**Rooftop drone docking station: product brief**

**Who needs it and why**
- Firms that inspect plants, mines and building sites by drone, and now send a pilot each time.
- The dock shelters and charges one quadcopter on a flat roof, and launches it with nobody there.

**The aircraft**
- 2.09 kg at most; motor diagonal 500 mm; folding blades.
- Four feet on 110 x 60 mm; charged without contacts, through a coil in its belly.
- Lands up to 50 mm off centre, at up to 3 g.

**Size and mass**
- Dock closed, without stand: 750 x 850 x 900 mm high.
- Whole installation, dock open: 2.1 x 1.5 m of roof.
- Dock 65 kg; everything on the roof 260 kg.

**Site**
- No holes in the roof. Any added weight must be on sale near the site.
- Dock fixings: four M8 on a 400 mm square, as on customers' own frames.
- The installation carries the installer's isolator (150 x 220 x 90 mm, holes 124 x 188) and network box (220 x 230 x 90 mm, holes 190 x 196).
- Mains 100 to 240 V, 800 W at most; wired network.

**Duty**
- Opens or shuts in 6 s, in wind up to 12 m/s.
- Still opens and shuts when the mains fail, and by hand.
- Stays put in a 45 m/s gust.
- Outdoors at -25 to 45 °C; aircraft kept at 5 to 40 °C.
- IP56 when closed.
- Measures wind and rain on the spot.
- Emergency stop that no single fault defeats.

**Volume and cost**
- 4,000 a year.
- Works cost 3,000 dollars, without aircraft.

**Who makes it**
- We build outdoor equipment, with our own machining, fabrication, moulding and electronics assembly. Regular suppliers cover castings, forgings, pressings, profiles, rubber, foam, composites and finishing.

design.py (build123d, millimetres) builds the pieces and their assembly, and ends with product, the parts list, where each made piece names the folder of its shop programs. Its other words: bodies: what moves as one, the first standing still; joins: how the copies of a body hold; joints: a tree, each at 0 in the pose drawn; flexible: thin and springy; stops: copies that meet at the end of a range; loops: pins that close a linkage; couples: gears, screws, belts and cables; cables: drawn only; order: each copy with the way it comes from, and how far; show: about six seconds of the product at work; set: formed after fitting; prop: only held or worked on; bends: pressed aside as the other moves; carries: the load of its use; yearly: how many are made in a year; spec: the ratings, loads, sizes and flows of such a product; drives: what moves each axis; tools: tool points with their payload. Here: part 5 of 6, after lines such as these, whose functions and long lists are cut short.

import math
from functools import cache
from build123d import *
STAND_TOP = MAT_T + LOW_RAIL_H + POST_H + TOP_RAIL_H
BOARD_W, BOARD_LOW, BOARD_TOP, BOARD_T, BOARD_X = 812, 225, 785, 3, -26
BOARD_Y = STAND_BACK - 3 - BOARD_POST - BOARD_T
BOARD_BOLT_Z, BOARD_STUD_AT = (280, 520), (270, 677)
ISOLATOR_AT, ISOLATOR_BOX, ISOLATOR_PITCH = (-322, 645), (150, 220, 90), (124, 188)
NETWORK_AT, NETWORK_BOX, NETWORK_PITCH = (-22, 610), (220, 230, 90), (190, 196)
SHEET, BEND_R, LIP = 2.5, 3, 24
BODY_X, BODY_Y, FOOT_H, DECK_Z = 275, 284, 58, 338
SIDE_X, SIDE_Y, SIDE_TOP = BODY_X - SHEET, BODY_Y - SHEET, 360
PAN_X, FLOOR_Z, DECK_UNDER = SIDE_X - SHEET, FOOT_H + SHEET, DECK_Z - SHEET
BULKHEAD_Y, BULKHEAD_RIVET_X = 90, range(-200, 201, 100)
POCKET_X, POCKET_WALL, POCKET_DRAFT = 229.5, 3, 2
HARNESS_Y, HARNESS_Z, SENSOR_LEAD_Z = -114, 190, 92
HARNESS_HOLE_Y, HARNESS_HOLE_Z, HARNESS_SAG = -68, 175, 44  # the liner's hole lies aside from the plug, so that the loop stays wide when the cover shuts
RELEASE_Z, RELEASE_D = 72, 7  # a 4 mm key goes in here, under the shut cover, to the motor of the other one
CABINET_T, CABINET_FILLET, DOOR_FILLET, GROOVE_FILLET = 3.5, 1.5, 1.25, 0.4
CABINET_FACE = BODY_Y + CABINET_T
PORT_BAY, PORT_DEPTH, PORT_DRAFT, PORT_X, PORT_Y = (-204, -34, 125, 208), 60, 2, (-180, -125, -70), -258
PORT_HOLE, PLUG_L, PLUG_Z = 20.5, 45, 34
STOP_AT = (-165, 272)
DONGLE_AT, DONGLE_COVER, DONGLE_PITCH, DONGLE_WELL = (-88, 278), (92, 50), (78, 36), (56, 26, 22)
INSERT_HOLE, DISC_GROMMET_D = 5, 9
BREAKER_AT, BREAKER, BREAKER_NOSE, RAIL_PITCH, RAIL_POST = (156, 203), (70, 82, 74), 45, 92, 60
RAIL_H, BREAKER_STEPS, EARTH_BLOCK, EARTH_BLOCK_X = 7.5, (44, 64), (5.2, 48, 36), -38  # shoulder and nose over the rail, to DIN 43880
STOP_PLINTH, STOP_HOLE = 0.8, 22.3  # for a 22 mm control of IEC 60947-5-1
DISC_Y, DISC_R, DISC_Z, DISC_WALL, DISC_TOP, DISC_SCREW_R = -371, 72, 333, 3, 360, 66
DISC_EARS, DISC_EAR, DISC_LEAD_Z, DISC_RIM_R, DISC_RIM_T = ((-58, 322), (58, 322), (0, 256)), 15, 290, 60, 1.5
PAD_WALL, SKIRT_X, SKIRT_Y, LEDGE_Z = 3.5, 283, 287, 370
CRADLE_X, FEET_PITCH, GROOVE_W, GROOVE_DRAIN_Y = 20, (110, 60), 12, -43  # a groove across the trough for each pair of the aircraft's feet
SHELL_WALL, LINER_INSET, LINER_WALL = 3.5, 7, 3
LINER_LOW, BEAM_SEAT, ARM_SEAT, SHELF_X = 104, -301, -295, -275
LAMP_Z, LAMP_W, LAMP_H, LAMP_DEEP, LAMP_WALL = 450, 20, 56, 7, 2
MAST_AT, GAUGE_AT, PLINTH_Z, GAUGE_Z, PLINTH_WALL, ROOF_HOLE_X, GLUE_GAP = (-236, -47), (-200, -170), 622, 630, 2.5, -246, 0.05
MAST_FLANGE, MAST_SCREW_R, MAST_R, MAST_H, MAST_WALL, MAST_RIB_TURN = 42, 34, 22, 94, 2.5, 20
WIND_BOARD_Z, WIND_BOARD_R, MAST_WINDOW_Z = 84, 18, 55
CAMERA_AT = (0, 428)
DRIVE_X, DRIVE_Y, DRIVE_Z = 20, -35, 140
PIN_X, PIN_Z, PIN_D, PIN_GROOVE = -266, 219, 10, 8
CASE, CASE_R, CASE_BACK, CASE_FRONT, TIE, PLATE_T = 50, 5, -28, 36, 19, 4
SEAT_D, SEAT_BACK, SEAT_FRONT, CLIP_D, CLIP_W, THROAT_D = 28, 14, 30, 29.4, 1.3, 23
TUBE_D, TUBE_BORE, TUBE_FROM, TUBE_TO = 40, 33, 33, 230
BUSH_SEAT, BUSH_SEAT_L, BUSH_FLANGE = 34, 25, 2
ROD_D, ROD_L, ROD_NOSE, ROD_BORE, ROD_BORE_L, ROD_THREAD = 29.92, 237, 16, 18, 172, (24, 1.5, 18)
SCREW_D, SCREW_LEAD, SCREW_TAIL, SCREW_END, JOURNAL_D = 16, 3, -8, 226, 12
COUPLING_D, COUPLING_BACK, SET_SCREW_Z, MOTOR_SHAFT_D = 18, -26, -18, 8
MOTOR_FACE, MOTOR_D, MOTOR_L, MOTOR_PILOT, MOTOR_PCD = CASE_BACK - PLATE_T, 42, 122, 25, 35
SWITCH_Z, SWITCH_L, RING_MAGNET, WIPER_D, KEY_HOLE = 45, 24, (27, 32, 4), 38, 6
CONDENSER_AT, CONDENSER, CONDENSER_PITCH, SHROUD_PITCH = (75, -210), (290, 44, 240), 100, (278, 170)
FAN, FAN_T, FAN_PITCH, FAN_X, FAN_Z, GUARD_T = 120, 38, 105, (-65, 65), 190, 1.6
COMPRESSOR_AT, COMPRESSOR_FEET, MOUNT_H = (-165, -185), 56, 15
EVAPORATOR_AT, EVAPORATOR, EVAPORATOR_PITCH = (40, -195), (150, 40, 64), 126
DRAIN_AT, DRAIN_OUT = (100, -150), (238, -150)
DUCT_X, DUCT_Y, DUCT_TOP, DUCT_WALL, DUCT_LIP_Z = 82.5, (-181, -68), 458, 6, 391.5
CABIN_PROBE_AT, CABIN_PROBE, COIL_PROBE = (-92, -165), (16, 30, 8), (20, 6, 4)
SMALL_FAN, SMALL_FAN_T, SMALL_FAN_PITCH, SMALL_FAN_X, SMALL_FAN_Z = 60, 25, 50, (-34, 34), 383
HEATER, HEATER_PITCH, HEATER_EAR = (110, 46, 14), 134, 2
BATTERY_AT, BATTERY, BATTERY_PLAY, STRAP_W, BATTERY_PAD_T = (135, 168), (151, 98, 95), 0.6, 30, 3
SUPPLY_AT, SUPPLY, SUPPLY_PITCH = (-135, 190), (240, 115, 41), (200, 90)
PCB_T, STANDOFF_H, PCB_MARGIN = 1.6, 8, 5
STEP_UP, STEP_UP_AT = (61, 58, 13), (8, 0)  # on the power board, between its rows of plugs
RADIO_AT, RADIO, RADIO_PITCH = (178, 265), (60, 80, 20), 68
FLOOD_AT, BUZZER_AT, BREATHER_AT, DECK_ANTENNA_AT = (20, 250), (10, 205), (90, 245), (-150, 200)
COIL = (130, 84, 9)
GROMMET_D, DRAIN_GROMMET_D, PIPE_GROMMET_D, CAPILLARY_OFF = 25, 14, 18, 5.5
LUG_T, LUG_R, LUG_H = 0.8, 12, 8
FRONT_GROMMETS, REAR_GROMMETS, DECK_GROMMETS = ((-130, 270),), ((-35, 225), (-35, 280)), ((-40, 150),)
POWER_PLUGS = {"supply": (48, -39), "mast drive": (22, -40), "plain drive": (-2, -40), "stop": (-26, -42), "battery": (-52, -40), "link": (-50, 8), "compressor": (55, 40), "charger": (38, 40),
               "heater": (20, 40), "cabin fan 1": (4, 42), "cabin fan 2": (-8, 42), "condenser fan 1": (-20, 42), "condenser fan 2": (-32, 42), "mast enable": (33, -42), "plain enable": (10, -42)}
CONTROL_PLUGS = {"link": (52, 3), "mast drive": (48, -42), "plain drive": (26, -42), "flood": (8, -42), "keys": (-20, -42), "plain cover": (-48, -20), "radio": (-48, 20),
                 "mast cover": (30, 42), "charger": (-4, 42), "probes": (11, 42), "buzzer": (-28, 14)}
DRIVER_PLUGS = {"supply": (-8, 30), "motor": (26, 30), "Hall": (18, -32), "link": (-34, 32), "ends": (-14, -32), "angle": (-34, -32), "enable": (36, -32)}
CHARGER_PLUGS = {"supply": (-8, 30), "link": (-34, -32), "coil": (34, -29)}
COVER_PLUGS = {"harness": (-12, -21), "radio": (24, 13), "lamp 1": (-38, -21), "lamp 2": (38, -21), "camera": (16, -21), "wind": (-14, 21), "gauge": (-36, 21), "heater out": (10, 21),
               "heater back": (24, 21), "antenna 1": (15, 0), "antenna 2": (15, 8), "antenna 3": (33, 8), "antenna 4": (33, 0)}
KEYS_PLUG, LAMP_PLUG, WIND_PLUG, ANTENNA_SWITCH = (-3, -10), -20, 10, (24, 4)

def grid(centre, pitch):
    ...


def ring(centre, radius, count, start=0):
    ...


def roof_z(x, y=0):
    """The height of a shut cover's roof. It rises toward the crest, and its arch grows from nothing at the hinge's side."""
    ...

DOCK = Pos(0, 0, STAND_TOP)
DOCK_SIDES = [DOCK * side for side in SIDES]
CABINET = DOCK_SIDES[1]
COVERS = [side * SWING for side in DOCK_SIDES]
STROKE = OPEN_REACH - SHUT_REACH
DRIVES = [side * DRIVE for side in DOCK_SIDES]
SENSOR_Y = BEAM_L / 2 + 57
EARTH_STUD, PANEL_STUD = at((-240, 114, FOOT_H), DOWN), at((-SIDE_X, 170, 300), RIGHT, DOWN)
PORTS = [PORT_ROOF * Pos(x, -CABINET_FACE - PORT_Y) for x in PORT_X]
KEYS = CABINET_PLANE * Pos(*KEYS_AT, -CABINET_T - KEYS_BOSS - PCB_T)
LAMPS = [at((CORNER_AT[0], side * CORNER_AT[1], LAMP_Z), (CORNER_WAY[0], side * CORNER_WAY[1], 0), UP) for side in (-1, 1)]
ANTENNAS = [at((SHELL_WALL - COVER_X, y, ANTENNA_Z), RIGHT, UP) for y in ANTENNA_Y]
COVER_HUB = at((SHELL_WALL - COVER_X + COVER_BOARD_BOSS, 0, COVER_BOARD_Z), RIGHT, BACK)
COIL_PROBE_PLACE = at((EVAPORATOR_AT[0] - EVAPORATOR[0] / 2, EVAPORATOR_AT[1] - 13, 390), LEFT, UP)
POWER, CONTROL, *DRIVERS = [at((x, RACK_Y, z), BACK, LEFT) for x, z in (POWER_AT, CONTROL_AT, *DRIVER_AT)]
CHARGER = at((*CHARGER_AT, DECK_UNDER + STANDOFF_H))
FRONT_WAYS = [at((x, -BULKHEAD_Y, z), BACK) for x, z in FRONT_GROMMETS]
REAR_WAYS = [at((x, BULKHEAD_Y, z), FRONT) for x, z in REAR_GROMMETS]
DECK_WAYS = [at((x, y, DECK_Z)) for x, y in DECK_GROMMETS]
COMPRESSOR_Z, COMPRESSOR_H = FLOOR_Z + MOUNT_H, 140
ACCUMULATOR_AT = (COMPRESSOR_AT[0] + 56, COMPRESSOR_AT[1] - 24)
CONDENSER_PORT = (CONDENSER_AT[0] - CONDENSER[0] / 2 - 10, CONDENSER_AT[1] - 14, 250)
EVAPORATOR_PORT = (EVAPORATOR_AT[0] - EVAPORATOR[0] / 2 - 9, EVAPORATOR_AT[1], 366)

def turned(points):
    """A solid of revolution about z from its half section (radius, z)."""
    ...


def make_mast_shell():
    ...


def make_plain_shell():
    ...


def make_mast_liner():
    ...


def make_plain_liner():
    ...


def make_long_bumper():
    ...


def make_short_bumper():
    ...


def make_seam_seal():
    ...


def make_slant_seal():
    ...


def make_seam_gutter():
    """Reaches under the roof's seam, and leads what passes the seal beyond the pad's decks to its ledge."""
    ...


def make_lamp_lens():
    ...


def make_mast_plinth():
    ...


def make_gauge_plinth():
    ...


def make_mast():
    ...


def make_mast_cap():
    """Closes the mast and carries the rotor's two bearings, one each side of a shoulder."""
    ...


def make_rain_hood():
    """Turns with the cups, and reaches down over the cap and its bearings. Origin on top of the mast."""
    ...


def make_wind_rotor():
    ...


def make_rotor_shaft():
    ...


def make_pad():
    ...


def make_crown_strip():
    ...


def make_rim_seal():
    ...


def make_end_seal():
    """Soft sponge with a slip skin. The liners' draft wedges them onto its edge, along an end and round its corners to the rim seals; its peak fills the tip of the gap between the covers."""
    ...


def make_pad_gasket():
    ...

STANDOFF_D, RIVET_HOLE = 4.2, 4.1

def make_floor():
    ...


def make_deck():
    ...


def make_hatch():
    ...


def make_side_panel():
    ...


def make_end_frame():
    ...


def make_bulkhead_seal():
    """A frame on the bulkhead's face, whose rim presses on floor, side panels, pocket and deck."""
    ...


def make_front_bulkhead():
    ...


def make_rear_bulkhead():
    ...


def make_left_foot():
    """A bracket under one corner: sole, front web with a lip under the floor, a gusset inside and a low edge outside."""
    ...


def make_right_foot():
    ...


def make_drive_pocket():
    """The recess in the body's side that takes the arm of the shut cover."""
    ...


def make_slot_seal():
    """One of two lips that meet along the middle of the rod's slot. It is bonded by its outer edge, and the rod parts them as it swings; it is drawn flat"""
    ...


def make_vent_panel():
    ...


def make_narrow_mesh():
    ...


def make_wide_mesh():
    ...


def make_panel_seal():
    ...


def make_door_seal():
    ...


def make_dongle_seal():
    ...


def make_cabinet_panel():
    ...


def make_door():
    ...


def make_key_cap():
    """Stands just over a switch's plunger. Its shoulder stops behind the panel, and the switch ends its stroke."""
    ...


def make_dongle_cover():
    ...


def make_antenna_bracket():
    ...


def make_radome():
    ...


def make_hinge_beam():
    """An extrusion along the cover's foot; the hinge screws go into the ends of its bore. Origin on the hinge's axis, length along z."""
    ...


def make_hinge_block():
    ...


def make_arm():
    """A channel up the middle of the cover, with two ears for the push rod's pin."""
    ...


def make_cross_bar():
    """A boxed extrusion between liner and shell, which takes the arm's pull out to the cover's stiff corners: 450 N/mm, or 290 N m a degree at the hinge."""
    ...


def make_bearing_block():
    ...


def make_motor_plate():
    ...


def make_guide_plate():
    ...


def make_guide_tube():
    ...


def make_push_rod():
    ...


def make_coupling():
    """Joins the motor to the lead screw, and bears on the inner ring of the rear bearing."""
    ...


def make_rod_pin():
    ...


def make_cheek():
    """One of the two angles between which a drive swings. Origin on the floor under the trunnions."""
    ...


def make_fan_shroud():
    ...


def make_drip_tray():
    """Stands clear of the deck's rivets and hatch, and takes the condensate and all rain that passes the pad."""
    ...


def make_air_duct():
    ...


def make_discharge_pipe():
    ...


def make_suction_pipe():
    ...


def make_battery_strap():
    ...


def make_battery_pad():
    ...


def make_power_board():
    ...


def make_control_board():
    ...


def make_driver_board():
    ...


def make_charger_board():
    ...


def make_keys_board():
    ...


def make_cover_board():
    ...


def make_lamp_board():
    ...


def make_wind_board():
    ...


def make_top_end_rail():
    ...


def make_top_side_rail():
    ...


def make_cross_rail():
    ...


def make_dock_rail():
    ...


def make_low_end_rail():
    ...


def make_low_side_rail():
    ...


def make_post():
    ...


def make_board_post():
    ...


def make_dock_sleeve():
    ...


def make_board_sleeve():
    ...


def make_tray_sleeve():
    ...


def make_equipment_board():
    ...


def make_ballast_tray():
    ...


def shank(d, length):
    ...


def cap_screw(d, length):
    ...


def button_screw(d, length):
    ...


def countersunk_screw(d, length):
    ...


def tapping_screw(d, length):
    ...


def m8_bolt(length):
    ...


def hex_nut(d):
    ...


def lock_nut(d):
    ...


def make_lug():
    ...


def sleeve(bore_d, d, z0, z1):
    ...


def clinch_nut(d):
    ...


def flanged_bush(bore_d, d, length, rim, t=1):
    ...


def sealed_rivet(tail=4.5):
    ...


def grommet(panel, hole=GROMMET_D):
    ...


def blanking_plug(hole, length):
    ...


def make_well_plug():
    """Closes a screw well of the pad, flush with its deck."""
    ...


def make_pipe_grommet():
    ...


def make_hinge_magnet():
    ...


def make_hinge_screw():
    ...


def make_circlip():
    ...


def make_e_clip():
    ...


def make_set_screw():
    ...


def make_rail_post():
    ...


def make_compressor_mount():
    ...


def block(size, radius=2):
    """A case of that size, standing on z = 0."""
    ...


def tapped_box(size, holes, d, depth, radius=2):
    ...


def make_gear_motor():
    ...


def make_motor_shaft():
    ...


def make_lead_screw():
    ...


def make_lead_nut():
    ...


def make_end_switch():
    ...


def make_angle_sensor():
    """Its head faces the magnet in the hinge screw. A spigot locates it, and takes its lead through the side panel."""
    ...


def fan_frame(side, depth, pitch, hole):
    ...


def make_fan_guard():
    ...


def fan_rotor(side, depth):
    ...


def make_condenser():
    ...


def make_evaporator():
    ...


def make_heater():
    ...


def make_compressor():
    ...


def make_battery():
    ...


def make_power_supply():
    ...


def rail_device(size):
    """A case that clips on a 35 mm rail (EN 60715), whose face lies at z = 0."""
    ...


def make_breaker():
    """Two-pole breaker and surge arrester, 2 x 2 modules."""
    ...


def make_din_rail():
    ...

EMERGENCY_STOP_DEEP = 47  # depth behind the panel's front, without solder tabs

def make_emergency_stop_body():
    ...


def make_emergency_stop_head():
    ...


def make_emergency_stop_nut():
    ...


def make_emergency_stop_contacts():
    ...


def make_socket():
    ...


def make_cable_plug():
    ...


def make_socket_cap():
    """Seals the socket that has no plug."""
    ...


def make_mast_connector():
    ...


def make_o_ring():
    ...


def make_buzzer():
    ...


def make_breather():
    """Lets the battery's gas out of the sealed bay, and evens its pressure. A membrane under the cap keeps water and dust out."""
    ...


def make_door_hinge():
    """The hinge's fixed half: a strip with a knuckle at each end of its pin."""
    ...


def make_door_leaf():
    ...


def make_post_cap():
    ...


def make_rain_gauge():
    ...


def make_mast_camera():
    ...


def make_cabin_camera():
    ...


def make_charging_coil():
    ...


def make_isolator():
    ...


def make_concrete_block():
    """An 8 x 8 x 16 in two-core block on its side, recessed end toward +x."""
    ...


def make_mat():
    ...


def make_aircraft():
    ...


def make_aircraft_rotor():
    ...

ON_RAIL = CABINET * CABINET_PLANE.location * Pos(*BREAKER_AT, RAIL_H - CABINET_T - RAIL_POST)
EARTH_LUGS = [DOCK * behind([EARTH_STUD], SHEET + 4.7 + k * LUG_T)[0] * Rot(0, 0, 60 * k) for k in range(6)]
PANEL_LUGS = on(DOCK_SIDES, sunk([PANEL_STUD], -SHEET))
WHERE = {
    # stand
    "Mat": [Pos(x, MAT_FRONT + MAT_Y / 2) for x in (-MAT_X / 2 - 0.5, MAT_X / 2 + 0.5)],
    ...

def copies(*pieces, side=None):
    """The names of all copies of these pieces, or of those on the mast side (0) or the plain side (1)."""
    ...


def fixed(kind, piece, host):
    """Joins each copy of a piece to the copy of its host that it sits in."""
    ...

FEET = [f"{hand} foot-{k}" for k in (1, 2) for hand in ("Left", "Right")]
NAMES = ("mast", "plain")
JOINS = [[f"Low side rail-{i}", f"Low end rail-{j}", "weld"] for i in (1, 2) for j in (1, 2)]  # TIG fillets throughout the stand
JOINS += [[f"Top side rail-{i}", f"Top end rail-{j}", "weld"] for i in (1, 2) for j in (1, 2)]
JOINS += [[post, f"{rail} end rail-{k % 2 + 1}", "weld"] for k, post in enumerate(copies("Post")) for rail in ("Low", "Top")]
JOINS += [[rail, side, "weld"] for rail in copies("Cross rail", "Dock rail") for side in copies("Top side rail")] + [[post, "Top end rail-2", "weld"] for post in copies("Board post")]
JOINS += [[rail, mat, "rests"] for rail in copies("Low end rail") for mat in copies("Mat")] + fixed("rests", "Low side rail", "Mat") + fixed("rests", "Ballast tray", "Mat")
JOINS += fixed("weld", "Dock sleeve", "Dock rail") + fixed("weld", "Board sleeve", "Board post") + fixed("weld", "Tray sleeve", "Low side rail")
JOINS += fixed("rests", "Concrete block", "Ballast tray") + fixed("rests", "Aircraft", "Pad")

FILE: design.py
# Clinch nuts, studs and standoffs are cold-pressed into their sheets.
for piece, host in (("Hinge nut", "Side panel"), ("Sensor nut", "Side panel"), ("End nut", "Side panel"), ("Panel stud", "Side panel"), ("Pad nut", "Deck"), ("Hatch nut", "Deck"),
                    ("Panel nut", "End frame"), ("Strap nut", "Floor"), ("Cheek nut", "Cheek"), ("Fan nut", "Fan shroud"), ("Rack standoff", "Rear bulkhead"), ("Charger standoff", "Deck")):
    JOINS += fixed("press", piece, host)
JOINS += [[nut, "End frame-2", "press"] for nut in copies("Sill nut", "Antenna nut")] + [[nut, FEET[k // 2], "press"] for k, nut in enumerate(copies("Foot nut"))]
for piece, host in (("Post cap", "Board post"), ("Trunnion bush", "Cheek"), ("Trunnion", "Bearing block"), ("Cross pin", "Coupling"), ("Rod bush", "Push rod"), ("Guide bush", "Guide tube"),
                    ("Hinge bush", "Hinge block"), ("Rotor bearing outer", "Mast cap"), ("Rotor shaft", "Wind rotor"), ("Rod wiper", "Guide plate"), ("Key plug", "Bearing block"),
                    ("Release plug", "Side panel"), ("Well plug", "Pad")):
    JOINS += fixed("press", piece, host)
JOINS += [[f"Hinge magnet-{k}", f"Hinge screw-{2 * k}", "press"] for k in (1, 2)]
# The inserts are melted in with a hot tip, and their knurl stands 0.3 over the size that is drawn
JOINS += fixed("press", "Bracket insert", "Cabinet panel") + fixed("press", "Door insert", "Cabinet panel") + fixed("press", "Mast insert", "Mast plinth")
SHELLS = ("Mast shell", "Plain shell")
for piece, host in (("Slot seal", "Drive pocket"), ("Rim seal", "Pad"), ("Pad gasket", "Deck"), ("Seam seal", "Plain shell"), ("Panel seal", "Cabinet panel"), ("Door seal", "Cabinet panel"),
                    ("Dongle seal", "Cabinet panel"), ("Battery pad", "Battery strap"), ("Charging coil", "Pad"), ("Lamp lens", SHELLS), ("Lamp board", "Lamp lens"),
                    ("Mast plinth", "Mast shell"), ("Gauge plinth", "Mast shell"), ("Mast camera", "Mast"), ("Wind board", "Mast"), ("Mast cap", "Mast"),
                    ("Flood sensor", "Floor"), ("Air duct", "Drip tray"), ("Nut magnet", "Lead nut"), ("End seal", "Pad"), ("Slant seal", "Plain shell"),
                    ("Bulkhead seal", ("Front bulkhead", "Rear bulkhead")), ("Cabin probe", "Deck"), ("Coil probe", "Evaporator"), ("Rain hood", "Wind rotor")):
    JOINS += fixed("glue", piece, host)
JOINS += fixed("glue", "Rotor magnet", "Rotor shaft")  # magnetised across its diameter
JOINS += fixed("glue", "Step-up converter", "Power board")  # its pins are soldered besides
JOINS += fixed("glue", "Cellular dongle", "Cabinet panel")  # it sits on a hook-and-loop pad, and comes off by hand
JOINS += [[antenna, (*copies(*SHELLS), "Deck-1")[k // 4], "glue"] for k, antenna in enumerate(copies("Radio antenna"))]
JOINS += fixed("clamp", "End switch", "Guide tube") + fixed("snap", ("Breaker", "Earth terminal"), "DIN rail")
# The pipes are silver-brazed by torch
JOINS += [[pipe_copy, unit, "solder"] for pipe_copy, far in (("Discharge pipe-1", "Condenser-1"), ("Suction pipe-1", "Evaporator-1")) for unit in ("Compressor-1", far)]
# The lead nuts, and the screws of drives, hinges, arms, feet and compressor, go in with threadlocker, which is not listed as a join


# ================================================================ cables
def cable(d, finish, *legs):
    """legs: (body, frame, corner points). Every corner is rounded to a radius of 3.2 diameters."""
    corners = [(body, (frame * Pos(*p)).position) for body, frame, points in legs for p in points]
    ways = [(b - a).normalized() for (_, a), (_, b) in zip(corners, corners[1:])]
    through = [(*corners[0], ways[0])]
    for (body, corner), before, after in zip(corners[1:], ways, ways[1:]):
        reach = 3.2 * d * math.tan(math.radians(before.get_angle(after)) / 2)
        through += [(body, corner - before * reach, before), (body, corner + after * reach, after)] if reach > 0.5 else [(body, corner, after)]
    through.append((*corners[-1], ways[-1]))
    return {"d": d, "finish": finish, "through": [[body, [round(v, 2) for v in p], [round(v, 4) for v in way]] for body, p, way in through]}


def lead(d, finish, *points):
    """A cable that stays in the dock's body."""
    return cable(d, finish, ("dock", DOCK, points))


def plug(board, place, out):
    """A plug's point on a board, and a point that far out from the board's face."""
    return [tuple((board * Pos(*place, z)).position) for z in (PCB_T, out)]


def seat(way, k, before=24, after=24):
    """Through a grommet, in the k-th of six places that lie side by side in it: a point on its back, and one on its front."""
    x, y = ring((0, 0), 6.2, 6)[k]
    return [tuple((way * Pos(x, y, z)).position) for z in (-SHEET - before, after)]


def back(points):
    return list(reversed(points))


def turn(points):
    return [(-x, -y, z) for x, y, z in points]


BLACK, SIGNAL, COAX = "black rubber", "grey plastic", "#3b3128 plastic"
LIVE, NEUTRAL, EARTH, PLUS = "brown plastic", "blue plastic", "#9ab81e plastic", "red plastic"
LOW_WAY, HIGH_WAY, FRONT_WAY, DECK_WAY = *REAR_WAYS, *FRONT_WAYS, *DECK_WAYS
SOCKET_Z = PORT_BAY[3] + 23
TERMINALS = [(SUPPLY_AT[0] + SUPPLY[0] / 2 - 9, SUPPLY_AT[1] + 9.5 * (4 - k), FLOOR_Z + 26) for k in range(9)]  # L, N, earth, 3 x minus, 3 x plus
RADIO_Y = BULKHEAD_Y + SHEET + RADIO[2]


def above(terminal, z):
    return (terminal[0], terminal[1], z)


def mains_cables():
    x, y, top, low = -PORT_X[0], -PORT_Y, BREAKER_AT[1] + BREAKER[1] / 2, BREAKER_AT[1] - BREAKER[1] / 2
    wires = []
    for k, colour in enumerate((LIVE, NEUTRAL)):
        pole, z = -BREAKER_AT[0] - 26 + 17.5 * k, 268 - 4 * k
        wires.append(lead(3, colour, (x + 2, y + 2 - 4 * k, SOCKET_Z), (x + 2, y + 2 - 4 * k, z), (x + 2, 218, z), (pole, 218, z), (pole, y, z), (pole, y, top)))
        wires.append(lead(3, colour, (pole, y, low), (pole, y, 125 + 4 * k), above(TERMINALS[k], 125 + 4 * k), TERMINALS[k]))
    return wires


def earth_wires():
    """From the stud in the floor to the sockets, the supply, the rail with its arrester and each side panel; outside, on to the equipment board's stud and the isolator."""
    def barrel(lug, out=0):
        return tuple((DOCK.inverse() * lug * Pos(LUG_R, 0, LUG_H + out)).position)

    x, y = -PORT_X[0] - 2, -PORT_Y
    inlet, supply, near, far, network, rail = (barrel(lug) for lug in EARTH_LUGS)
    wires = [lead(3, EARTH, (x, y, SOCKET_Z), (x, y, 243), (x, 212, 243), (inlet[0], 212, 243), above(inlet, 243), inlet),
             lead(3, EARTH, supply, above(supply, 113), (supply[0], 135, 113), above(TERMINALS[2], 113), TERMINALS[2]),
             lead(3, EARTH, near, above(near, 95), (-242, 112, 125), (-242, 112, 250), barrel(PANEL_LUGS[0], 16), barrel(PANEL_LUGS[0]))]
    top, low, arrester = (tuple((DOCK.inverse() * ON_RAIL * Pos(*p)).position) for p in ((EARTH_BLOCK_X, EARTH_BLOCK[1] / 2, 20), (EARTH_BLOCK_X, -EARTH_BLOCK[1] / 2, 20), (-9, BREAKER[1] / 2, 20)))
    wires += [lead(3, EARTH, rail, above(rail, 108), (rail[0], 160, 140), above(low, 140), low), lead(3, EARTH, top, above(top, 257), above(arrester, 257), arrester)]
    first, spare = ((-port - 5, y + 3, SOCKET_Z) for port in PORT_X[1:])
    wires += [lead(3, EARTH, first, above(first, 243), above(spare, 243), spare),
              lead(3, EARTH, spare, above(spare, 248), (25, spare[1], 248), (25, 240, 150), (network[0], 190, 150), above(network, 112), network)]
    through = [tuple((way * Pos(0, 0, z)).position) for way, z in ((HIGH_WAY, -60), (HIGH_WAY, 16), (FRONT_WAY, 16), (FRONT_WAY, -16))]
    wires.append(lead(3, EARTH, far, above(far, 105), (far[0], 142, 125), (far[0], 175, 318), (-60, 175, 318), *through, (-100, -112, 315), (215, -112, 315), barrel(PANEL_LUGS[1], 30), barrel(PANEL_LUGS[1])))
    (sx, sz), behind_board, under = BOARD_STUD_AT, BOARD_Y + 45, STAND_TOP + 21
    top, (ex, ey, ez) = ISOLATOR_AT[1] + ISOLATOR_BOX[1] / 2, (DOCK * EARTH_STUD).position
    tip = (sx, BOARD_Y + 20, sz)
    for points in ([(ISOLATOR_AT[0], behind_board, top), (ISOLATOR_AT[0], behind_board, top + 16), (sx, behind_board, top + 16), (sx, behind_board, sz), tip],
                   [tip, (sx, behind_board, sz), (sx, behind_board, under), (sx, 330, under), (100, 330, under), (0, ey, under), (ex, ey, under), (ex, ey, ez - 1)]):
        wires.append(cable(4, EARTH, ("dock", Location(), points)))  # their lugs are not drawn
    return wires


def site_cables():
    """From the boxes on the equipment board, under its edge, and up into the dock's sockets."""
    cables = []
    for d, port, (box_x, box_z), box in ((8, PORTS[0], ISOLATOR_AT, ISOLATOR_BOX), (6, PORTS[1], NETWORK_AT, NETWORK_BOX)):
        x, y, z = -port.position.X, BOARD_Y + BOARD_T + 55, STAND_TOP + 2 * d
        cables.append(cable(d, BLACK, ("dock", Location(), [(box_x, y, box_z - box[1] / 2), (box_x, y, z), (box_x, 480, z), (x, 370, z)]),
                            ("dock", CABINET * port, [(0, PLUG_L + 65, PLUG_Z), (0, PLUG_L, PLUG_Z)])))
    return cables


def power_cables():
    def out(name, reach=34):
        return plug(POWER, POWER_PLUGS[name], reach)

    cables = []
    for k, colour in enumerate((PLUS, BLACK)):
        x, y = POWER_PLUGS["supply"]
        cables.append(lead(3.6, colour, TERMINALS[7 - 3 * k], above(TERMINALS[7 - 3 * k], 175), *back(plug(POWER, (x + 3.6 - 7.2 * k, y), 54 + 6 * k))))
        x, y = POWER_PLUGS["battery"]
        post = (BATTERY_AT[0] - 62, BATTERY_AT[1] + 70 * k - 35, FLOOR_Z + BATTERY[2] + 5)
        cables.append(lead(3.6, colour, post, above(post, 190), *back(plug(POWER, (x - 2.4 + 4.8 * k, y), 70 + 5 * k))))
    for name, driver in zip(NAMES, DRIVERS):
        cables.append(lead(4.5, BLACK, *out(f"{name} drive"), *back(plug(driver, DRIVER_PLUGS["supply"], 34))))
        cables.append(lead(3, "yellow plastic", *out(f"{name} enable", 40), *back(plug(driver, DRIVER_PLUGS["enable"], 40))))
    cables.append(lead(5, SIGNAL, *out("link", 28), *back(plug(CONTROL, CONTROL_PLUGS["link"], 28))))
    cables.append(lead(4.5, "yellow plastic", *out("stop", 108), (-STOP_AT[0], 206, STOP_AT[1] + 8), (-STOP_AT[0], CABINET_FACE + STOP_PLINTH - EMERGENCY_STOP_DEEP, STOP_AT[1] + 8)))
    inverter = (COMPRESSOR_AT[0] - 15, COMPRESSOR_AT[1] + 44, COMPRESSOR_Z + 120)
    front = back(seat(FRONT_WAY, 0, 46))
    cables.append(lead(5.5, BLACK, *out("compressor", 42), *seat(HIGH_WAY, 0, 47.5), *front, above(inverter, front[1][2]), inverter))
    for k, x in enumerate(FAN_X):
        fan = (CONDENSER_AT[0] + x, CONDENSER_AT[1] - CONDENSER[1] / 2 - SHEET - 3, FAN_Z + FAN / 2)
        cables.append(lead(3, BLACK, *out(f"condenser fan {k + 1}", 28), *seat(HIGH_WAY, 1 + k, 33.5), *back(seat(FRONT_WAY, 1 + k, 20 + 6 * k)), (fan[0], -170, 308), above(fan, 308), fan))
    return cables


def deck_cables():
    """Up through the deck to the charger, the cabin's heater, fans and probes, and the ninth antenna."""
    def up(k, d, rise):
        return seat(DECK_WAY, k, 3.2 * d + 3, rise)

    cables = []
    for k, d, board, plugs, name in ((0, 5.5, POWER, POWER_PLUGS, "supply"), (1, 4, CONTROL, CONTROL_PLUGS, "link")):
        cables.append(lead(d, SIGNAL if k else BLACK, *plug(board, plugs["charger"], 52 + 5 * k), *up(k, d, 50), *back(plug(CHARGER, CHARGER_PLUGS[name], 44.5))))
    coil = (CRADLE_X + 20, COIL[1] / 2, LEDGE_Z - PAD_WALL - COIL[2] / 2 - 2)
    cables.append(lead(5, "white plastic", *plug(CHARGER, CHARGER_PLUGS["coil"], 38), (coil[0], 110, 381), (coil[0], 75, 352), (coil[0], 54, coil[2]), coil))
    heater = (EVAPORATOR_AT[0] - HEATER[0] / 2, DUCT_Y[0] + 19, SMALL_FAN_Z - 23)
    cables.append(lead(4.5, BLACK, *plug(POWER, POWER_PLUGS["heater"], 46), *up(4, 4.5, 22), (-68, 90, 355), (-68, heater[1], heater[2]), heater))
    for k, side in enumerate((-1, 1)):
        fan = (EVAPORATOR_AT[0] + SMALL_FAN_X[k] + side * (SMALL_FAN / 2), EVAPORATOR_AT[1] - EVAPORATOR[1] / 2 - SMALL_FAN_T + 2.5, SMALL_FAN_Z - 18)
        x = EVAPORATOR_AT[0] + side * 118
        cables.append(lead(3, BLACK, *plug(POWER, POWER_PLUGS[f"cabin fan {k + 1}"], 52), *up(3 + 2 * k, 3, 15), (x, 110, 354), (x, -145, 354), (x, *fan[1:]), fan))
    probe, bead = (*CABIN_PROBE_AT, DECK_Z + CABIN_PROBE[2]), tuple((COIL_PROBE_PLACE * Pos(0, 0, COIL_PROBE[2])).position)
    middle = [(*DECK_GROMMETS[0], DECK_Z + z) for z in (-16, 17)]
    cables.append(lead(3, SIGNAL, *plug(CONTROL, CONTROL_PLUGS["probes"], 44), *middle, (probe[0], 115, 356), (probe[0], probe[1] + 8, 356), (probe[0], probe[1] + 8, probe[2])))
    cables.append(lead(2, SIGNAL, probe, above(probe, bead[2]), (-65, *bead[1:]), bead))
    antenna = (DECK_ANTENNA_AT[0] + 30, DECK_ANTENNA_AT[1], DECK_Z + 1.5)
    cables.append(lead(2, COAX, *radio_port(0, 45), *up(2, 2, 14), (-85, *antenna[1:]), antenna))
    return cables


def radio_port(k, out):
    x, z = RADIO_AT[0] + 20 * (k % 3 - 1), RADIO_AT[1] + 26 - 26 * (k // 3)
    return [(x, RADIO_Y, z), (x, RADIO_Y + out, z)]


def signal_cables():
    def out(name, reach):
        return plug(CONTROL, CONTROL_PLUGS[name], reach)

    cables = [lead(5, SIGNAL, *out("radio", 34), *back(radio_port(5, 19.5)))]
    for k, x in enumerate(PORT_X[1:]):
        cables.append(lead(4.5, "blue plastic", (-x, -PORT_Y, SOCKET_Z), (-x, -PORT_Y, 250), (-x, 195, 250), *back(radio_port(7 - k, 50))))
    cables.append(lead(3.5, BLACK, (-DONGLE_AT[0], CABINET_FACE - DONGLE_WELL[2], DONGLE_AT[1]), (-DONGLE_AT[0], 185, DONGLE_AT[1]), *back(radio_port(4, 62))))
    cables.append(lead(3, COAX, (0, -DISC_Y - 36, DISC_Z - 14), (0, -DISC_Y - 36, 300), (0, 305, DISC_LEAD_Z), (0, 190, DISC_LEAD_Z), *back(radio_port(1, 68))))
    keys = (CABINET.inverse() * DOCK).inverse() * KEYS
    cables.append(lead(5, SIGNAL, *out("keys", 95), *[tuple((keys * Pos(*KEYS_PLUG, z)).position) for z in (-80, 0)]))
    flood = (*FLOOD_AT, FLOOR_Z + 8)
    cables.append(lead(3, SIGNAL, *out("flood", 34), (FLOOD_AT[0], 132, 100), above(flood, 100), flood))
    buzzer = (*BUZZER_AT, FOOT_H + 24)
    cables.append(lead(3, SIGNAL, *out("buzzer", 80), above(buzzer, 220), buzzer))
    for name, driver in zip(NAMES, DRIVERS):
        cables.append(lead(4, SIGNAL, *out(f"{name} drive", 46), *back(plug(driver, DRIVER_PLUGS["link"], 46))))
    sensor = [(5 - SIDE_X, SENSOR_Y, SENSOR_LEAD_Z), (-256, SENSOR_Y, SENSOR_LEAD_Z)]
    cables.append(lead(3, SIGNAL, *sensor, (-256, SENSOR_Y, 135), *back(plug(DRIVERS[0], DRIVER_PLUGS["angle"], 30))))
    cables.append(lead(3, SIGNAL, *turn(sensor), (256, -125, SENSOR_LEAD_Z), (256, -125, 300), *seat(FRONT_WAY, 3, 32), *back(seat(HIGH_WAY, 3, 20)), *back(plug(DRIVERS[1], DRIVER_PLUGS["angle"], 22))))
    return cables


def drive_cables(side):
    """The motor's two leads and that of the end switches rise over the trunnions and bow toward the motor, so that closing slackens them."""
    body, driver, sign = f"{NAMES[side]} drive", DRIVERS[side], 1 - 2 * side
    motor = [(MOTOR_D / 2, 0, -125), (42, 0, -125), (42, 0, -4)]
    hall = [(MOTOR_D / 2, 0, -135), (48, 0, -135), (48, 0, 1)]
    switches = [(TUBE_D / 2 + 7, 0, 54), (42, 0, 54), (42, 0, 6)]
    cables = [cable(3, SIGNAL, (body, DRIVES[side], [(TUBE_D / 2 + 3, 0, SWITCH_Z + z) for z in (STROKE, SWITCH_L)]))]
    for k, (d, name, points) in enumerate(((5.5, "motor", motor), (3, "ends", switches), (3, "Hall", hall))):
        y, z, room = sign * DRIVE_Y, 258 + 6 * k, 3.2 * d + 3
        bow = [(sign * 60, y, z), (sign * 130, y, z), (sign * 130, y, 218) if side else (130, y + 45, z)]
        way = back(seat(LOW_WAY, 3 * side + k, room + 6, 36))
        cables.append(cable(d, SIGNAL if k else BLACK, (body, DRIVES[side], points), ("dock", DOCK, [*bow, *way, *back(plug(driver, DRIVER_PLUGS[name], room + 1))])))
    return cables


def cover_cables(side):
    """The harness and its coax part at the plug in the pocket. From there they swing over the hinge, and climb behind the liner, round the cross bar's end, to the cover's board."""
    body, frame = f"{NAMES[side]} cover", COVERS[side]

    def hub(name, reach):
        return plug(COVER_HUB, COVER_PLUGS[name], reach)

    def inside(d, finish, *points):
        return cable(d, finish, (body, frame, points))

    cables = []
    for k, (d, finish, name, y) in enumerate(((5.5, BLACK, "harness", HARNESS_Y - 2), (2.5, COAX, "radio", HARNESS_Y + 3))):
        start = radio_port(2 + side, 30) if k else plug(CONTROL, CONTROL_PLUGS[f"{NAMES[side]} cover"], 40)
        socket = (24 - POCKET_X, y, HARNESS_Z)
        if side:
            cables.append(lead(d, finish, *start, (135, 140, 215), (135, -y, HARNESS_Z), *turn([socket])))
        else:
            front = back(seat(FRONT_WAY, 4 + k, 21))
            cables.append(lead(d, finish, *start, *seat(HIGH_WAY, 4 + k, 45), *front, (front[1][0], y, HARNESS_Z), socket))
        gland = [(-POCKET_X - PLUG_Z, y, HARNESS_Z - PLUG_L - z) for z in (0, HARNESS_SAG)]
        x, hole_y = 4.5 * k - 309, HARNESS_HOLE_Y + y - HARNESS_Y
        rise = [(-283, hole_y, 160), (x - 2, hole_y, 189), (x, -257, 200), (x, -257, 345), (-305, y, 355), (-305, y, 445), (-262, y + 20, 495)]
        cables.append(cable(d, finish, ("dock", DOCK_SIDES[side], gland), (body, frame, rise + back(hub(name, 50)))))
        del cables[-1]["through"][1:3]  # nothing holds the first bend: from the gland to the liner's hole it hangs in a free loop
    for k, lamp in enumerate(LAMPS):
        pad = [tuple((lamp * Pos(LAMP_PLUG, 0, -LAMP_DEEP - z)).position) for z in (PCB_T, 14)]
        cables.append(inside(3, SIGNAL, *pad, (-289, 140 * (2 * k - 1), pad[1][2]), *back(hub(f"lamp {k + 1}", 26))))
    for k, antenna in enumerate(ANTENNAS):
        cables.append(inside(1.4, COAX, *[tuple((antenna * Pos(20, 0, z)).position) for z in (3, 20 + 3 * (k % 2))], *back(hub(f"antenna {k + 1}", 13 + 3 * (k % 2)))))
    loop = [(x, y, roof_z(x, y) - SHELL_WALL - 1.6) for x, y in ((-243, -225), *[(-44, y) for y in range(-225, 226, 90)], (-243, 225))]
    cables.append(inside(2.4, "white rubber", *hub("heater out", 66), (-243, -225, 560), *loop, (-243, 225, 560), *back(hub("heater back", 66))))  # heating wire along the seam
    if side:
        return cables + [inside(4, SIGNAL, (SHELF_X, *CAMERA_AT), (-297, *CAMERA_AT), (-297, 0, 460), *back(hub("camera", 42)))]
    x, y = ROOF_HOLE_X, MAST_AT[1]
    socket, mated, pads = PLINTH_Z - 9, PLINTH_Z + 26, (MAST_AT[0] + WIND_PLUG, y, PLINTH_Z + WIND_BOARD_Z)
    cables += [inside(4, SIGNAL, *hub("wind", 58), (x + 2, y + 2, 570), (x + 2, y + 2, socket)), inside(3, SIGNAL, *hub("camera", 53), (x - 1, y - 2, 575), (x - 1, y - 2, socket))]
    cables.append(inside(4, SIGNAL, (x + 2, y + 2, mated), (x + 2, y + 2, mated + 8), above(pads, PLINTH_Z + 70), pads))
    cables.append(inside(3, SIGNAL, (x - 1, y - 2, mated), (x - 1, y - 2, PLINTH_Z + 45), (MAST_AT[0] - MAST_R + 6, y - 2, PLINTH_Z + 49)))
    return cables + [inside(4, SIGNAL, *hub("gauge", 63), (x, GAUGE_AT[1], 560), (x, GAUGE_AT[1], GAUGE_Z + 1))]


def fluid_lines():
    """The capillary from the drier to the evaporator, which is brazed like the pipes, and the drip tray's hose"""
    x, beside = ACCUMULATOR_AT[0], ACCUMULATOR_AT[1] - CAPILLARY_OFF
    header, riser = (CONDENSER_PORT[0], CONDENSER_PORT[1] - 8, 110), (CONDENSER_PORT[0] - 10, -255)
    inlet = (EVAPORATOR_PORT[0] - 8, EVAPORATOR_PORT[1] - 4, 359)
    capillary = lead(2, "copper", header, (*riser, 110), (*riser, 315), (x, beside, 315), (x, beside, inlet[2]), (x + 20, beside, inlet[2]), (x + 40, *inlet[1:]), inlet)
    return [capillary, lead(8, "clear", (*DRAIN_AT, DECK_Z - 16), (*DRAIN_AT, 285), (*DRAIN_OUT, 270), (*DRAIN_OUT, FOOT_H - 8))]


# Supply rails
#   230 V, 3.5 A: site isolator > mains socket > breaker C10 with surge arrester > power supply. Earth: the stud in the floor, with a wire to the supply, each side panel,
#    the network sockets and the rail's terminal, which earths rail and arrester; the end frames and feet are earthed by their screws, whose seats are masked.
#   48 V, 21 A: power supply > power board, which fuses it for the drives (6.3 A), compressor (8 A), charger (8 A), heater and fans (6.3 A) and its converter (2.5 A).
#    The controller never runs heater and compressor together, nor moves the covers while it charges, and so draws 15 A at most.
#    The supply then loses 30 W, through its base and heat paste into the floor. With 15 W of radio and 7 of converter, the 0.6 m2 of floor and side panels
#    that lie in the open air shed this at 8 W/m2K with a rise of 11 K.
#   12 V, 5 A (13.8 V, which floats the battery): step-down converter on the power board > control board, radio, cameras, lamps, cover heaters; 4.1 A in all.
#    The control board fuses it for each cover and for the radio (2.5 A). A diode ahead of the converter keeps the battery off the 48 V rail.
#   Battery, 12 V 12 Ah, fused at 30 A: takes over the 12 V rail through a diode, and the drives through a step-up converter to 48 V and a changeover relay, so that the covers still move at full speed.
#    A relay that the controller holds connects it: open in transport, and dropped at 11 V (10 V while the covers move) or by a long press on the link key. It is charged only from -25 to 40 deg C in its bay.
#    When the mains return, the drives' FET opens before the changeover relay closes, and their capacitors charge through its resistor; the controller holds the covers for 1.5 s.
#   5 V and 3.3 V, 0.5 A: regulators on the control, driver, charger and cover boards > logic and sensors.
# Drives, sensors and stop
#   Cover motors (100 W, 4.2 A peak, Hall sensors): one driver board each, by its motor and Hall cables. The lead screws lock themselves, so there is no brake.
#    Each driver reads its current on a shunt, through an amplifier. Over the last 30 degrees it backs off at 30 N m, which is 150 N where the cover's edge passes the body;
#    only in the last half degree, where no finger fits, does it give more, until the seals are squeezed.
#    The aircraft turns its rotors slowly while the covers shut, so that the blades trail along the liners and fold, and none meets a corner tip first.
#    Without power, a 4 mm key in the motor's end winds the cover: from shut through the plugged hole in the far side panel, until the motor's end has swung away from it, and otherwise through the hatch.
#   End switches and angle sensors: inputs of the same driver boards. The drivers, charger, compressor and covers talk to the control board over RS-485, with a TVS array at each bus plug of a board that has a transceiver.
#   Stop button: two NC contacts on 12 V, fused at 0.5 A. Either stops both motors, with no program in its way.
#    The first cuts the drives' feed on the power board: a FET (80 V, 50 A) breaks the motors' current, and then a relay ahead of it isolates them.
#    On release the relay closes first, and charges the drivers' capacitors through a resistor across the FET. The relay makes and breaks 0.5 A at most.
#    The second lights an optocoupler on each driver board, by that board's enable lead; when it is dark, the gate drivers are shut down.
#    The control board reads the first and each driver the second. If they differ, or a driver still answers 2 s after a stop, no move is allowed. Release alone starts nothing.
#   Condenser fans, cabin fans and heater: low-side switches on the power board, driven at 5 V by a buffer on the control board. Compressor: its own inverter, started, stopped and set by the bus pair in its cable.
#   Coil: the charger board's bridge. Its coupling tells whether the aircraft sits in the grooves; the covers shut only then.
#   Lamps, wind board, rain gauge, cameras, antennas and heating wire: the board in each cover, by that cover's harness and coax.
#   Keys board, buzzer, flood sensor, cabin probe (in the return air) and coil probe (against icing): control board. Network sockets, dongle, disc antenna and deck antenna: radio module.
CABLES = mains_cables() + earth_wires() + site_cables() + power_cables() + deck_cables() + signal_cables() + fluid_lines()
for side in (0, 1):
    CABLES += drive_cables(side) + cover_cables(side)

if __name__ == "__main__":
    mat = make_mat()
    low_end_rail = make_low_end_rail()
    low_side_rail = make_low_side_rail()
    post = make_post()
    top_end_rail = make_top_end_rail()
    top_side_rail = make_top_side_rail()
    cross_rail = make_cross_rail()
    dock_rail = make_dock_rail()
    board_post = make_board_post()
    dock_sleeve = make_dock_sleeve()
    board_sleeve = make_board_sleeve()
    tray_sleeve = make_tray_sleeve()
    post_cap = make_post_cap()
    equipment_board = make_equipment_board()
    board_bolt = m8_bolt(55)
    lock_nut_8 = lock_nut(8)
    earth_bolt = m8_bolt(20)
    earth_bolt_nut = hex_nut(8)
    site_isolator = make_isolator()
    network_box = tapped_box(NETWORK_BOX, grid((0, 0), NETWORK_PITCH), 6, 12, 6)
    box_screw = button_screw(6, 12)
    ballast_tray = make_ballast_tray()
    tray_bolt = m8_bolt(90)
    concrete_block = make_concrete_block()
    dock_bolt = m8_bolt(40)
    dock_washer = sleeve(8.4, 16, 0, 1.6)
    floor = make_floor()
    left_foot = make_left_foot()
    right_foot = make_right_foot()
    clinch_nut_6 = clinch_nut(6)
    button_screw_6_10 = button_screw(6, 10)
    front_bulkhead = make_front_bulkhead()
    rear_bulkhead = make_rear_bulkhead()
    bulkhead_seal = make_bulkhead_seal()
    grommet_sheet = grommet(SHEET)

    sealed_rivet_piece = sealed_rivet()
    release_plug = blanking_plug(RELEASE_D, 2 * SHEET + 1)
    side_panel = make_side_panel()
    clinch_nut_4 = clinch_nut(4)
    drive_pocket = make_drive_pocket()
    slot_seal = make_slot_seal()
    deck = make_deck()
    clinch_nut_5 = clinch_nut(5)
    pipe_grommet = make_pipe_grommet()
    hatch = make_hatch()
    button_screw_4_8 = button_screw(4, 8)
    end_frame = make_end_frame()
    earth_screw = button_screw(5, 20)
    earth_nut = hex_nut(5)
    lug = make_lug()
    lock_nut_5 = lock_nut(5)
    panel_stud = turned([(0, 0), (2.5, 0), (2.5, 11.4), (1.9, 12), (0, 12)])
    vent_panel = make_vent_panel()
    narrow_mesh = make_narrow_mesh()
    wide_mesh = make_wide_mesh()
    button_screw_4_10 = button_screw(4, 10)
    cabinet_panel = make_cabinet_panel()
    panel_seal = make_panel_seal()
    door_seal = make_door_seal()
    dongle_seal = make_dongle_seal()
    lead_grommet = grommet(CABINET_T, DISC_GROMMET_D)
    socket = make_socket()
    socket_cap = make_socket_cap()
    cable_plug = make_cable_plug()
    hex_nut_20 = hex_nut(20)
    stop_button = make_emergency_stop_body()
    stop_head = make_emergency_stop_head()
    stop_nut = make_emergency_stop_nut()
    stop_contacts = make_emergency_stop_contacts()
    rail_post = make_rail_post()
    din_rail = make_din_rail()
    breaker = make_breaker()
    earth_terminal = rail_device(EARTH_BLOCK)
    key_cap = make_key_cap()
    keys_board = make_keys_board()
    tapping_screw_2_9_9_5 = tapping_screw(2.9, 9.5)
    door = make_door()
    door_hinge = make_door_hinge()
    door_leaf = make_door_leaf()
    sleeve_4_5_8_0 = sleeve(4, 5, -8, 0)
    cellular_dongle = block((48, 20, 10), 3)
    dongle_cover = make_dongle_cover()
    antenna_bracket = make_antenna_bracket()
    bracket_screw = cap_screw(4, 25)
    disc_antenna = turned([(0, -14), (42, -14), (42, 0), (DISC_RIM_R, 0), (DISC_RIM_R, DISC_RIM_T), (38, DISC_RIM_T), (38, 14), (0, 14)])
    radome = make_radome()
    pad_gasket = make_pad_gasket()
    pad = make_pad()
    cap_screw_5_10 = cap_screw(5, 10)
    well_plug = make_well_plug()
    crown_strip = make_crown_strip()
    strip_screw = button_screw(3, 16)
    strip_nut = lock_nut(3)
    rim_seal = make_rim_seal()
    end_seal = make_end_seal()
    charging_coil = make_charging_coil()
    cheek = make_cheek()
    trunnion_bush = flanged_bush(8, 10, 5.5, 15)
    bearing_block = make_bearing_block()
    trunnion = turned([(0, 0), (3.2, 0), (4, 0.8), (4, 15.2), (3.2, 16), (0, 16)])
    screw_bearing_outer = sleeve(17.6, SEAT_D, 0, 8)
    screw_bearing_inner = sleeve(JOURNAL_D, 17.1, 0, 8)
    circlip = make_circlip()
    lead_screw = make_lead_screw()
    lead_nut = make_lead_nut()
    nut_magnet = sleeve(*RING_MAGNET[:2], 0, RING_MAGNET[2])
    coupling = make_coupling()
    cross_pin = sleeve(2.4, 4, -COUPLING_D, 0)
    set_screw = make_set_screw()
    key_plug = blanking_plug(KEY_HOLE, 6)
    gear_motor = make_gear_motor()
    motor_shaft = make_motor_shaft()
    motor_plate = make_motor_plate()
    motor_screw = countersunk_screw(3, 10)
    plate_screw = cap_screw(5, 16)
    push_rod = make_push_rod()
    rod_bush = sleeve(PIN_D, PIN_D + 2, -10, 10)
    guide_tube = make_guide_tube()
    guide_plate = make_guide_plate()
    rod_wiper = turned([(16, 0), (WIPER_D / 2 + 0.04, 0), (WIPER_D / 2 + 0.04, PLATE_T), (16.5, PLATE_T), (ROD_D / 2 + 0.6, 7), (ROD_D / 2 - 0.1, 7)])
    guide_bush = flanged_bush(30, BUSH_SEAT, 26, 42, BUSH_FLANGE)
    tie_rod = turned([*shank(5, 220), (0, 0)])
    end_switch = make_end_switch()
    hinge_block = make_hinge_block()
    hinge_bush = flanged_bush(12, 14, 15, 20)
    hinge_bolt = cap_screw(6, 16)
    hinge_beam = make_hinge_beam()
    hinge_screw = make_hinge_screw()
    hinge_magnet = make_hinge_magnet()
    angle_sensor = make_angle_sensor()
    arm = make_arm()
    arm_bolt = button_screw(5, 8)
    arm_screw = button_screw(5, 12)
    rod_pin = make_rod_pin()
    rod_pin_clip = make_e_clip()
    mast_shell = make_mast_shell()
    plain_shell = make_plain_shell()
    mast_liner = make_mast_liner()
    plain_liner = make_plain_liner()
    cross_bar = make_cross_bar()
    bar_screw = tapping_screw(4.8, 22)
    tapping_screw_4_8_19 = tapping_screw(4.8, 19)
    lamp_lens = make_lamp_lens()
    lamp_board = make_lamp_board()
    cover_board = make_cover_board()
    radio_antenna = block((60, 14, 3))
    short_bumper = make_short_bumper()
    long_bumper = make_long_bumper()
    seam_seal = make_seam_seal()
    slant_seal = make_slant_seal()
    seam_gutter = make_seam_gutter()
    gutter_rivet = sealed_rivet(3)
    cabin_camera = make_cabin_camera()
    mast_plinth = make_mast_plinth()
    gauge_plinth = make_gauge_plinth()
    rain_gauge = make_rain_gauge()
    mast_connector = make_mast_connector()
    connector_nut = hex_nut(16)
    mast_seal_ring = make_o_ring()
    mast = make_mast()
    mast_screw = cap_screw(4, 12)
    mast_camera = make_mast_camera()
    wind_board = make_wind_board()
    mast_cap = make_mast_cap()
    rotor_bearing_outer = sleeve(6.1, 9, 0, 4)
    rotor_bearing_inner = sleeve(4, 5.6, 0, 4)
    rotor_shaft = make_rotor_shaft()
    rotor_magnet = block((3.99, 3.99, 2), 1.99)
    wind_rotor = make_wind_rotor()
    rain_hood = make_rain_hood()
    compressor_mount = make_compressor_mount()
    button_screw_4_6 = button_screw(4, 6)
    compressor = make_compressor()
    condenser = make_condenser()
    fan_shroud = make_fan_shroud()
    condenser_fan = fan_frame(FAN, FAN_T, FAN_PITCH, 4.3)
    condenser_fan_rotor = fan_rotor(FAN, FAN_T)
    fan_screw = cap_screw(4, 45)
    fan_guard = make_fan_guard()
    drain_grommet = grommet(SHEET, DRAIN_GROMMET_D)
    drip_tray = make_drip_tray()
    evaporator = make_evaporator()
    evaporator_screw = button_screw(4, 20)
    cabin_fan = fan_frame(SMALL_FAN, SMALL_FAN_T, SMALL_FAN_PITCH, 4.3)
    cabin_fan_rotor = fan_rotor(SMALL_FAN, SMALL_FAN_T)
    cabin_fan_screw = button_screw(4, 30)
    heater = make_heater()
    air_duct = make_air_duct()
    cabin_probe = block(CABIN_PROBE)
    coil_probe = block(COIL_PROBE, 1)
    discharge_pipe = make_discharge_pipe()
    suction_pipe = make_suction_pipe()
    power_supply = make_power_supply()
    battery = make_battery()
    battery_strap = make_battery_strap()
    battery_pad = make_battery_pad()
    flood_sensor = block((30, 16, 8))
    warning_buzzer = make_buzzer()
    breather = make_breather()
    sleeve_3_standoff_d_0_standoff_h = sleeve(3, STANDOFF_D, 0, STANDOFF_H)
    power_board = make_power_board()
    step_up_converter = block(STEP_UP, 1)
    control_board = make_control_board()
    driver_board = make_driver_board()
    button_screw_3_6 = button_screw(3, 6)
    radio_module = tapped_box(RADIO, [(0, -RADIO_PITCH / 2), (0, RADIO_PITCH / 2)], 4, 8)
    charger_board = make_charger_board()
    aircraft = make_aircraft()
    aircraft_rotor = make_aircraft_rotor()
    assembly = Compound(children=[
        *[place * mat for place in WHERE["Mat"]],  # Mat
        *[place * low_end_rail for place in WHERE["Low end rail"]],  # Low end rail
        *[place * low_side_rail for place in WHERE["Low side rail"]],  # Low side rail
        *[place * post for place in WHERE["Post"]],  # Post
        *[place * top_end_rail for place in WHERE["Top end rail"]],  # Top end rail
        *[place * top_side_rail for place in WHERE["Top side rail"]],  # Top side rail
        *[place * cross_rail for place in WHERE["Cross rail"]],  # Cross rail
        *[place * dock_rail for place in WHERE["Dock rail"]],  # Dock rail
        *[place * board_post for place in WHERE["Board post"]],  # Board post
        *[place * dock_sleeve for place in WHERE["Dock sleeve"]],  # Dock sleeve
        *[place * board_sleeve for place in WHERE["Board sleeve"]],  # Board sleeve
        *[place * tray_sleeve for place in WHERE["Tray sleeve"]],  # Tray sleeve
        *[place * post_cap for place in WHERE["Post cap"]],  # Post cap
        *[place * equipment_board for place in WHERE["Equipment board"]],  # Equipment board
        *[place * board_bolt for place in WHERE["Board bolt"]],  # Board bolt
        *[place * lock_nut_8 for place in WHERE["Board nut"]],  # Board nut
        *[place * earth_bolt for place in WHERE["Earth bolt"]],  # Earth bolt
        *[place * earth_bolt_nut for place in WHERE["Earth bolt nut"]],  # Earth bolt nut
        *[place * site_isolator for place in WHERE["Site isolator"]],  # Site isolator
        *[place * network_box for place in WHERE["Network box"]],  # Network box
        *[place * box_screw for place in WHERE["Box screw"]],  # Box screw
        *[place * ballast_tray for place in WHERE["Ballast tray"]],  # Ballast tray
        *[place * tray_bolt for place in WHERE["Tray bolt"]],  # Tray bolt
        *[place * lock_nut_8 for place in WHERE["Tray nut"]],  # Tray nut
        *[place * concrete_block for place in WHERE["Concrete block"]],  # Concrete block
        *[place * dock_bolt for place in WHERE["Dock bolt"]],  # Dock bolt
        *[place * dock_washer for place in WHERE["Dock washer"]],  # Dock washer
        *[place * lock_nut_8 for place in WHERE["Dock nut"]],  # Dock nut
        *[place * floor for place in WHERE["Floor"]],  # Floor
        *[place * left_foot for place in WHERE["Left foot"]],  # Left foot
        *[place * right_foot for place in WHERE["Right foot"]],  # Right foot
        *[place * clinch_nut_6 for place in WHERE["Foot nut"]],  # Foot nut
        *[place * button_screw_6_10 for place in WHERE["Foot screw"]],  # Foot screw
        *[place * front_bulkhead for place in WHERE["Front bulkhead"]],  # Front bulkhead
        *[place * rear_bulkhead for place in WHERE["Rear bulkhead"]],  # Rear bulkhead
        *[place * bulkhead_seal for place in WHERE["Bulkhead seal"]],  # Bulkhead seal
        *[place * grommet_sheet for place in WHERE["Front grommet"]],  # Front grommet
        *[place * grommet_sheet for place in WHERE["Rear grommet"]],  # Rear grommet
        *[place * sealed_rivet_piece for place in WHERE["Floor rivet"]],  # Floor rivet
        *[place * side_panel for place in WHERE["Side panel"]],  # Side panel
        *[place * clinch_nut_6 for place in WHERE["Hinge nut"]],  # Hinge nut
        *[place * clinch_nut_4 for place in WHERE["Sensor nut"]],  # Sensor nut
        *[place * clinch_nut_4 for place in WHERE["End nut"]],  # End nut
        *[place * drive_pocket for place in WHERE["Drive pocket"]],  # Drive pocket
        *[place * sealed_rivet_piece for place in WHERE["Pocket rivet"]],  # Pocket rivet
        *[place * slot_seal for place in WHERE["Slot seal"]],  # Slot seal
        *[place * socket for place in WHERE["Harness socket"]],  # Harness socket
        *[place * hex_nut_20 for place in WHERE["Harness nut"]],  # Harness nut
        *[place * cable_plug for place in WHERE["Harness plug"]],  # Harness plug
        *[place * sealed_rivet_piece for place in WHERE["Side rivet"]],  # Side rivet
        *[place * release_plug for place in WHERE["Release plug"]],  # Release plug
        *[place * deck for place in WHERE["Deck"]],  # Deck
        *[place * sealed_rivet_piece for place in WHERE["Deck rivet"]],  # Deck rivet
        *[place * clinch_nut_5 for place in WHERE["Pad nut"]],  # Pad nut
        *[place * grommet_sheet for place in WHERE["Deck grommet"]],  # Deck grommet
        *[place * pipe_grommet for place in WHERE["Pipe grommet"]],  # Pipe grommet
        *[place * clinch_nut_4 for place in WHERE["Hatch nut"]],  # Hatch nut
        *[place * hatch for place in WHERE["Hatch"]],  # Hatch
        *[place * button_screw_4_8 for place in WHERE["Hatch screw"]],  # Hatch screw
        *[place * end_frame for place in WHERE["End frame"]],  # End frame
        *[place * clinch_nut_4 for place in WHERE["Panel nut"]],  # Panel nut
        *[place * clinch_nut_4 for place in WHERE["Antenna nut"]],  # Antenna nut
        *[place * clinch_nut_4 for place in WHERE["Sill nut"]],  # Sill nut
        *[place * button_screw_4_8 for place in WHERE["End screw"]],  # End screw
        *[place * earth_screw for place in WHERE["Earth screw"]],  # Earth screw
        *[place * earth_nut for place in WHERE["Earth nut"]],  # Earth nut
        *[place * lug for place in WHERE["Earth lug"]],  # Earth lug
        *[place * lock_nut_5 for place in WHERE["Earth lock nut"]],  # Earth lock nut
        *[place * panel_stud for place in WHERE["Panel stud"]],  # Panel stud
        *[place * lug for place in WHERE["Panel lug"]],  # Panel lug
        *[place * lock_nut_5 for place in WHERE["Panel lug nut"]],  # Panel lug nut
        *[place * vent_panel for place in WHERE["Vent panel"]],  # Vent panel
        *[place * narrow_mesh for place in WHERE["Narrow mesh"]],  # Narrow mesh
        *[place * wide_mesh for place in WHERE["Wide mesh"]],  # Wide mesh
        *[place * button_screw_4_10 for place in WHERE["Vent screw"]],  # Vent screw
        *[place * cabinet_panel for place in WHERE["Cabinet panel"]],  # Cabinet panel
        *[place * panel_seal for place in WHERE["Panel seal"]],  # Panel seal
        *[place * door_seal for place in WHERE["Door seal"]],  # Door seal
        *[place * dongle_seal for place in WHERE["Dongle seal"]],  # Dongle seal
        *[place * lead_grommet for place in WHERE["Lead grommet"]],  # Lead grommet
        *[place * button_screw_4_10 for place in WHERE["Cabinet screw"]],  # Cabinet screw
        *[place * socket for place in WHERE["Mains socket"]],  # Mains socket
        *[place * socket for place in WHERE["Network socket"]],  # Network socket
        *[place * socket for place in WHERE["Spare socket"]],  # Spare socket
        *[place * socket_cap for place in WHERE["Socket cap"]],  # Socket cap
        *[place * cable_plug for place in WHERE["Cable plug"]],  # Cable plug
        *[place * hex_nut_20 for place in WHERE["Socket nut"]],  # Socket nut
        *[place * stop_button for place in WHERE["Stop button"]],  # Stop button
        *[place * stop_head for place in WHERE["Stop head"]],  # Stop head
        *[place * stop_nut for place in WHERE["Stop nut"]],  # Stop nut
        *[place * stop_contacts for place in WHERE["Stop contacts"]],  # Stop contacts
        *[place * rail_post for place in WHERE["Rail post"]],  # Rail post
        *[place * button_screw_4_10 for place in WHERE["Post screw"]],  # Post screw
        *[place * din_rail for place in WHERE["DIN rail"]],  # DIN rail
        *[place * button_screw_4_8 for place in WHERE["Rail screw"]],  # Rail screw
        *[place * breaker for place in WHERE["Breaker"]],  # Breaker
        *[place * earth_terminal for place in WHERE["Earth terminal"]],  # Earth terminal
        *[place * key_cap for place in WHERE["Key cap"]],  # Key cap
        *[place * keys_board for place in WHERE["Keys board"]],  # Keys board
        *[place * tapping_screw_2_9_9_5 for place in WHERE["Keys screw"]],  # Keys screw
        *[place * door for place in WHERE["Door"]],  # Door
        *[place * door_hinge for place in WHERE["Door hinge"]],  # Door hinge
        *[place * door_leaf for place in WHERE["Door leaf"]],  # Door leaf
        *[place * sealed_rivet_piece for place in WHERE["Door rivet"]],  # Door rivet
        *[place * tapping_screw_2_9_9_5 for place in WHERE["Door hinge screw"]],  # Door hinge screw
        *[place * sleeve_4_5_8_0 for place in WHERE["Door insert"]],  # Door insert
        *[place * button_screw_4_10 for place in WHERE["Door screw"]],  # Door screw
        *[place * cellular_dongle for place in WHERE["Cellular dongle"]],  # Cellular dongle
        *[place * dongle_cover for place in WHERE["Dongle cover"]],  # Dongle cover
        *[place * tapping_screw_2_9_9_5 for place in WHERE["Dongle screw"]],  # Dongle screw
        *[place * antenna_bracket for place in WHERE["Antenna bracket"]],  # Antenna bracket
        *[place * sleeve_4_5_8_0 for place in WHERE["Bracket insert"]],  # Bracket insert
        *[place * bracket_screw for place in WHERE["Bracket screw"]],  # Bracket screw
        *[place * disc_antenna for place in WHERE["Disc antenna"]],  # Disc antenna
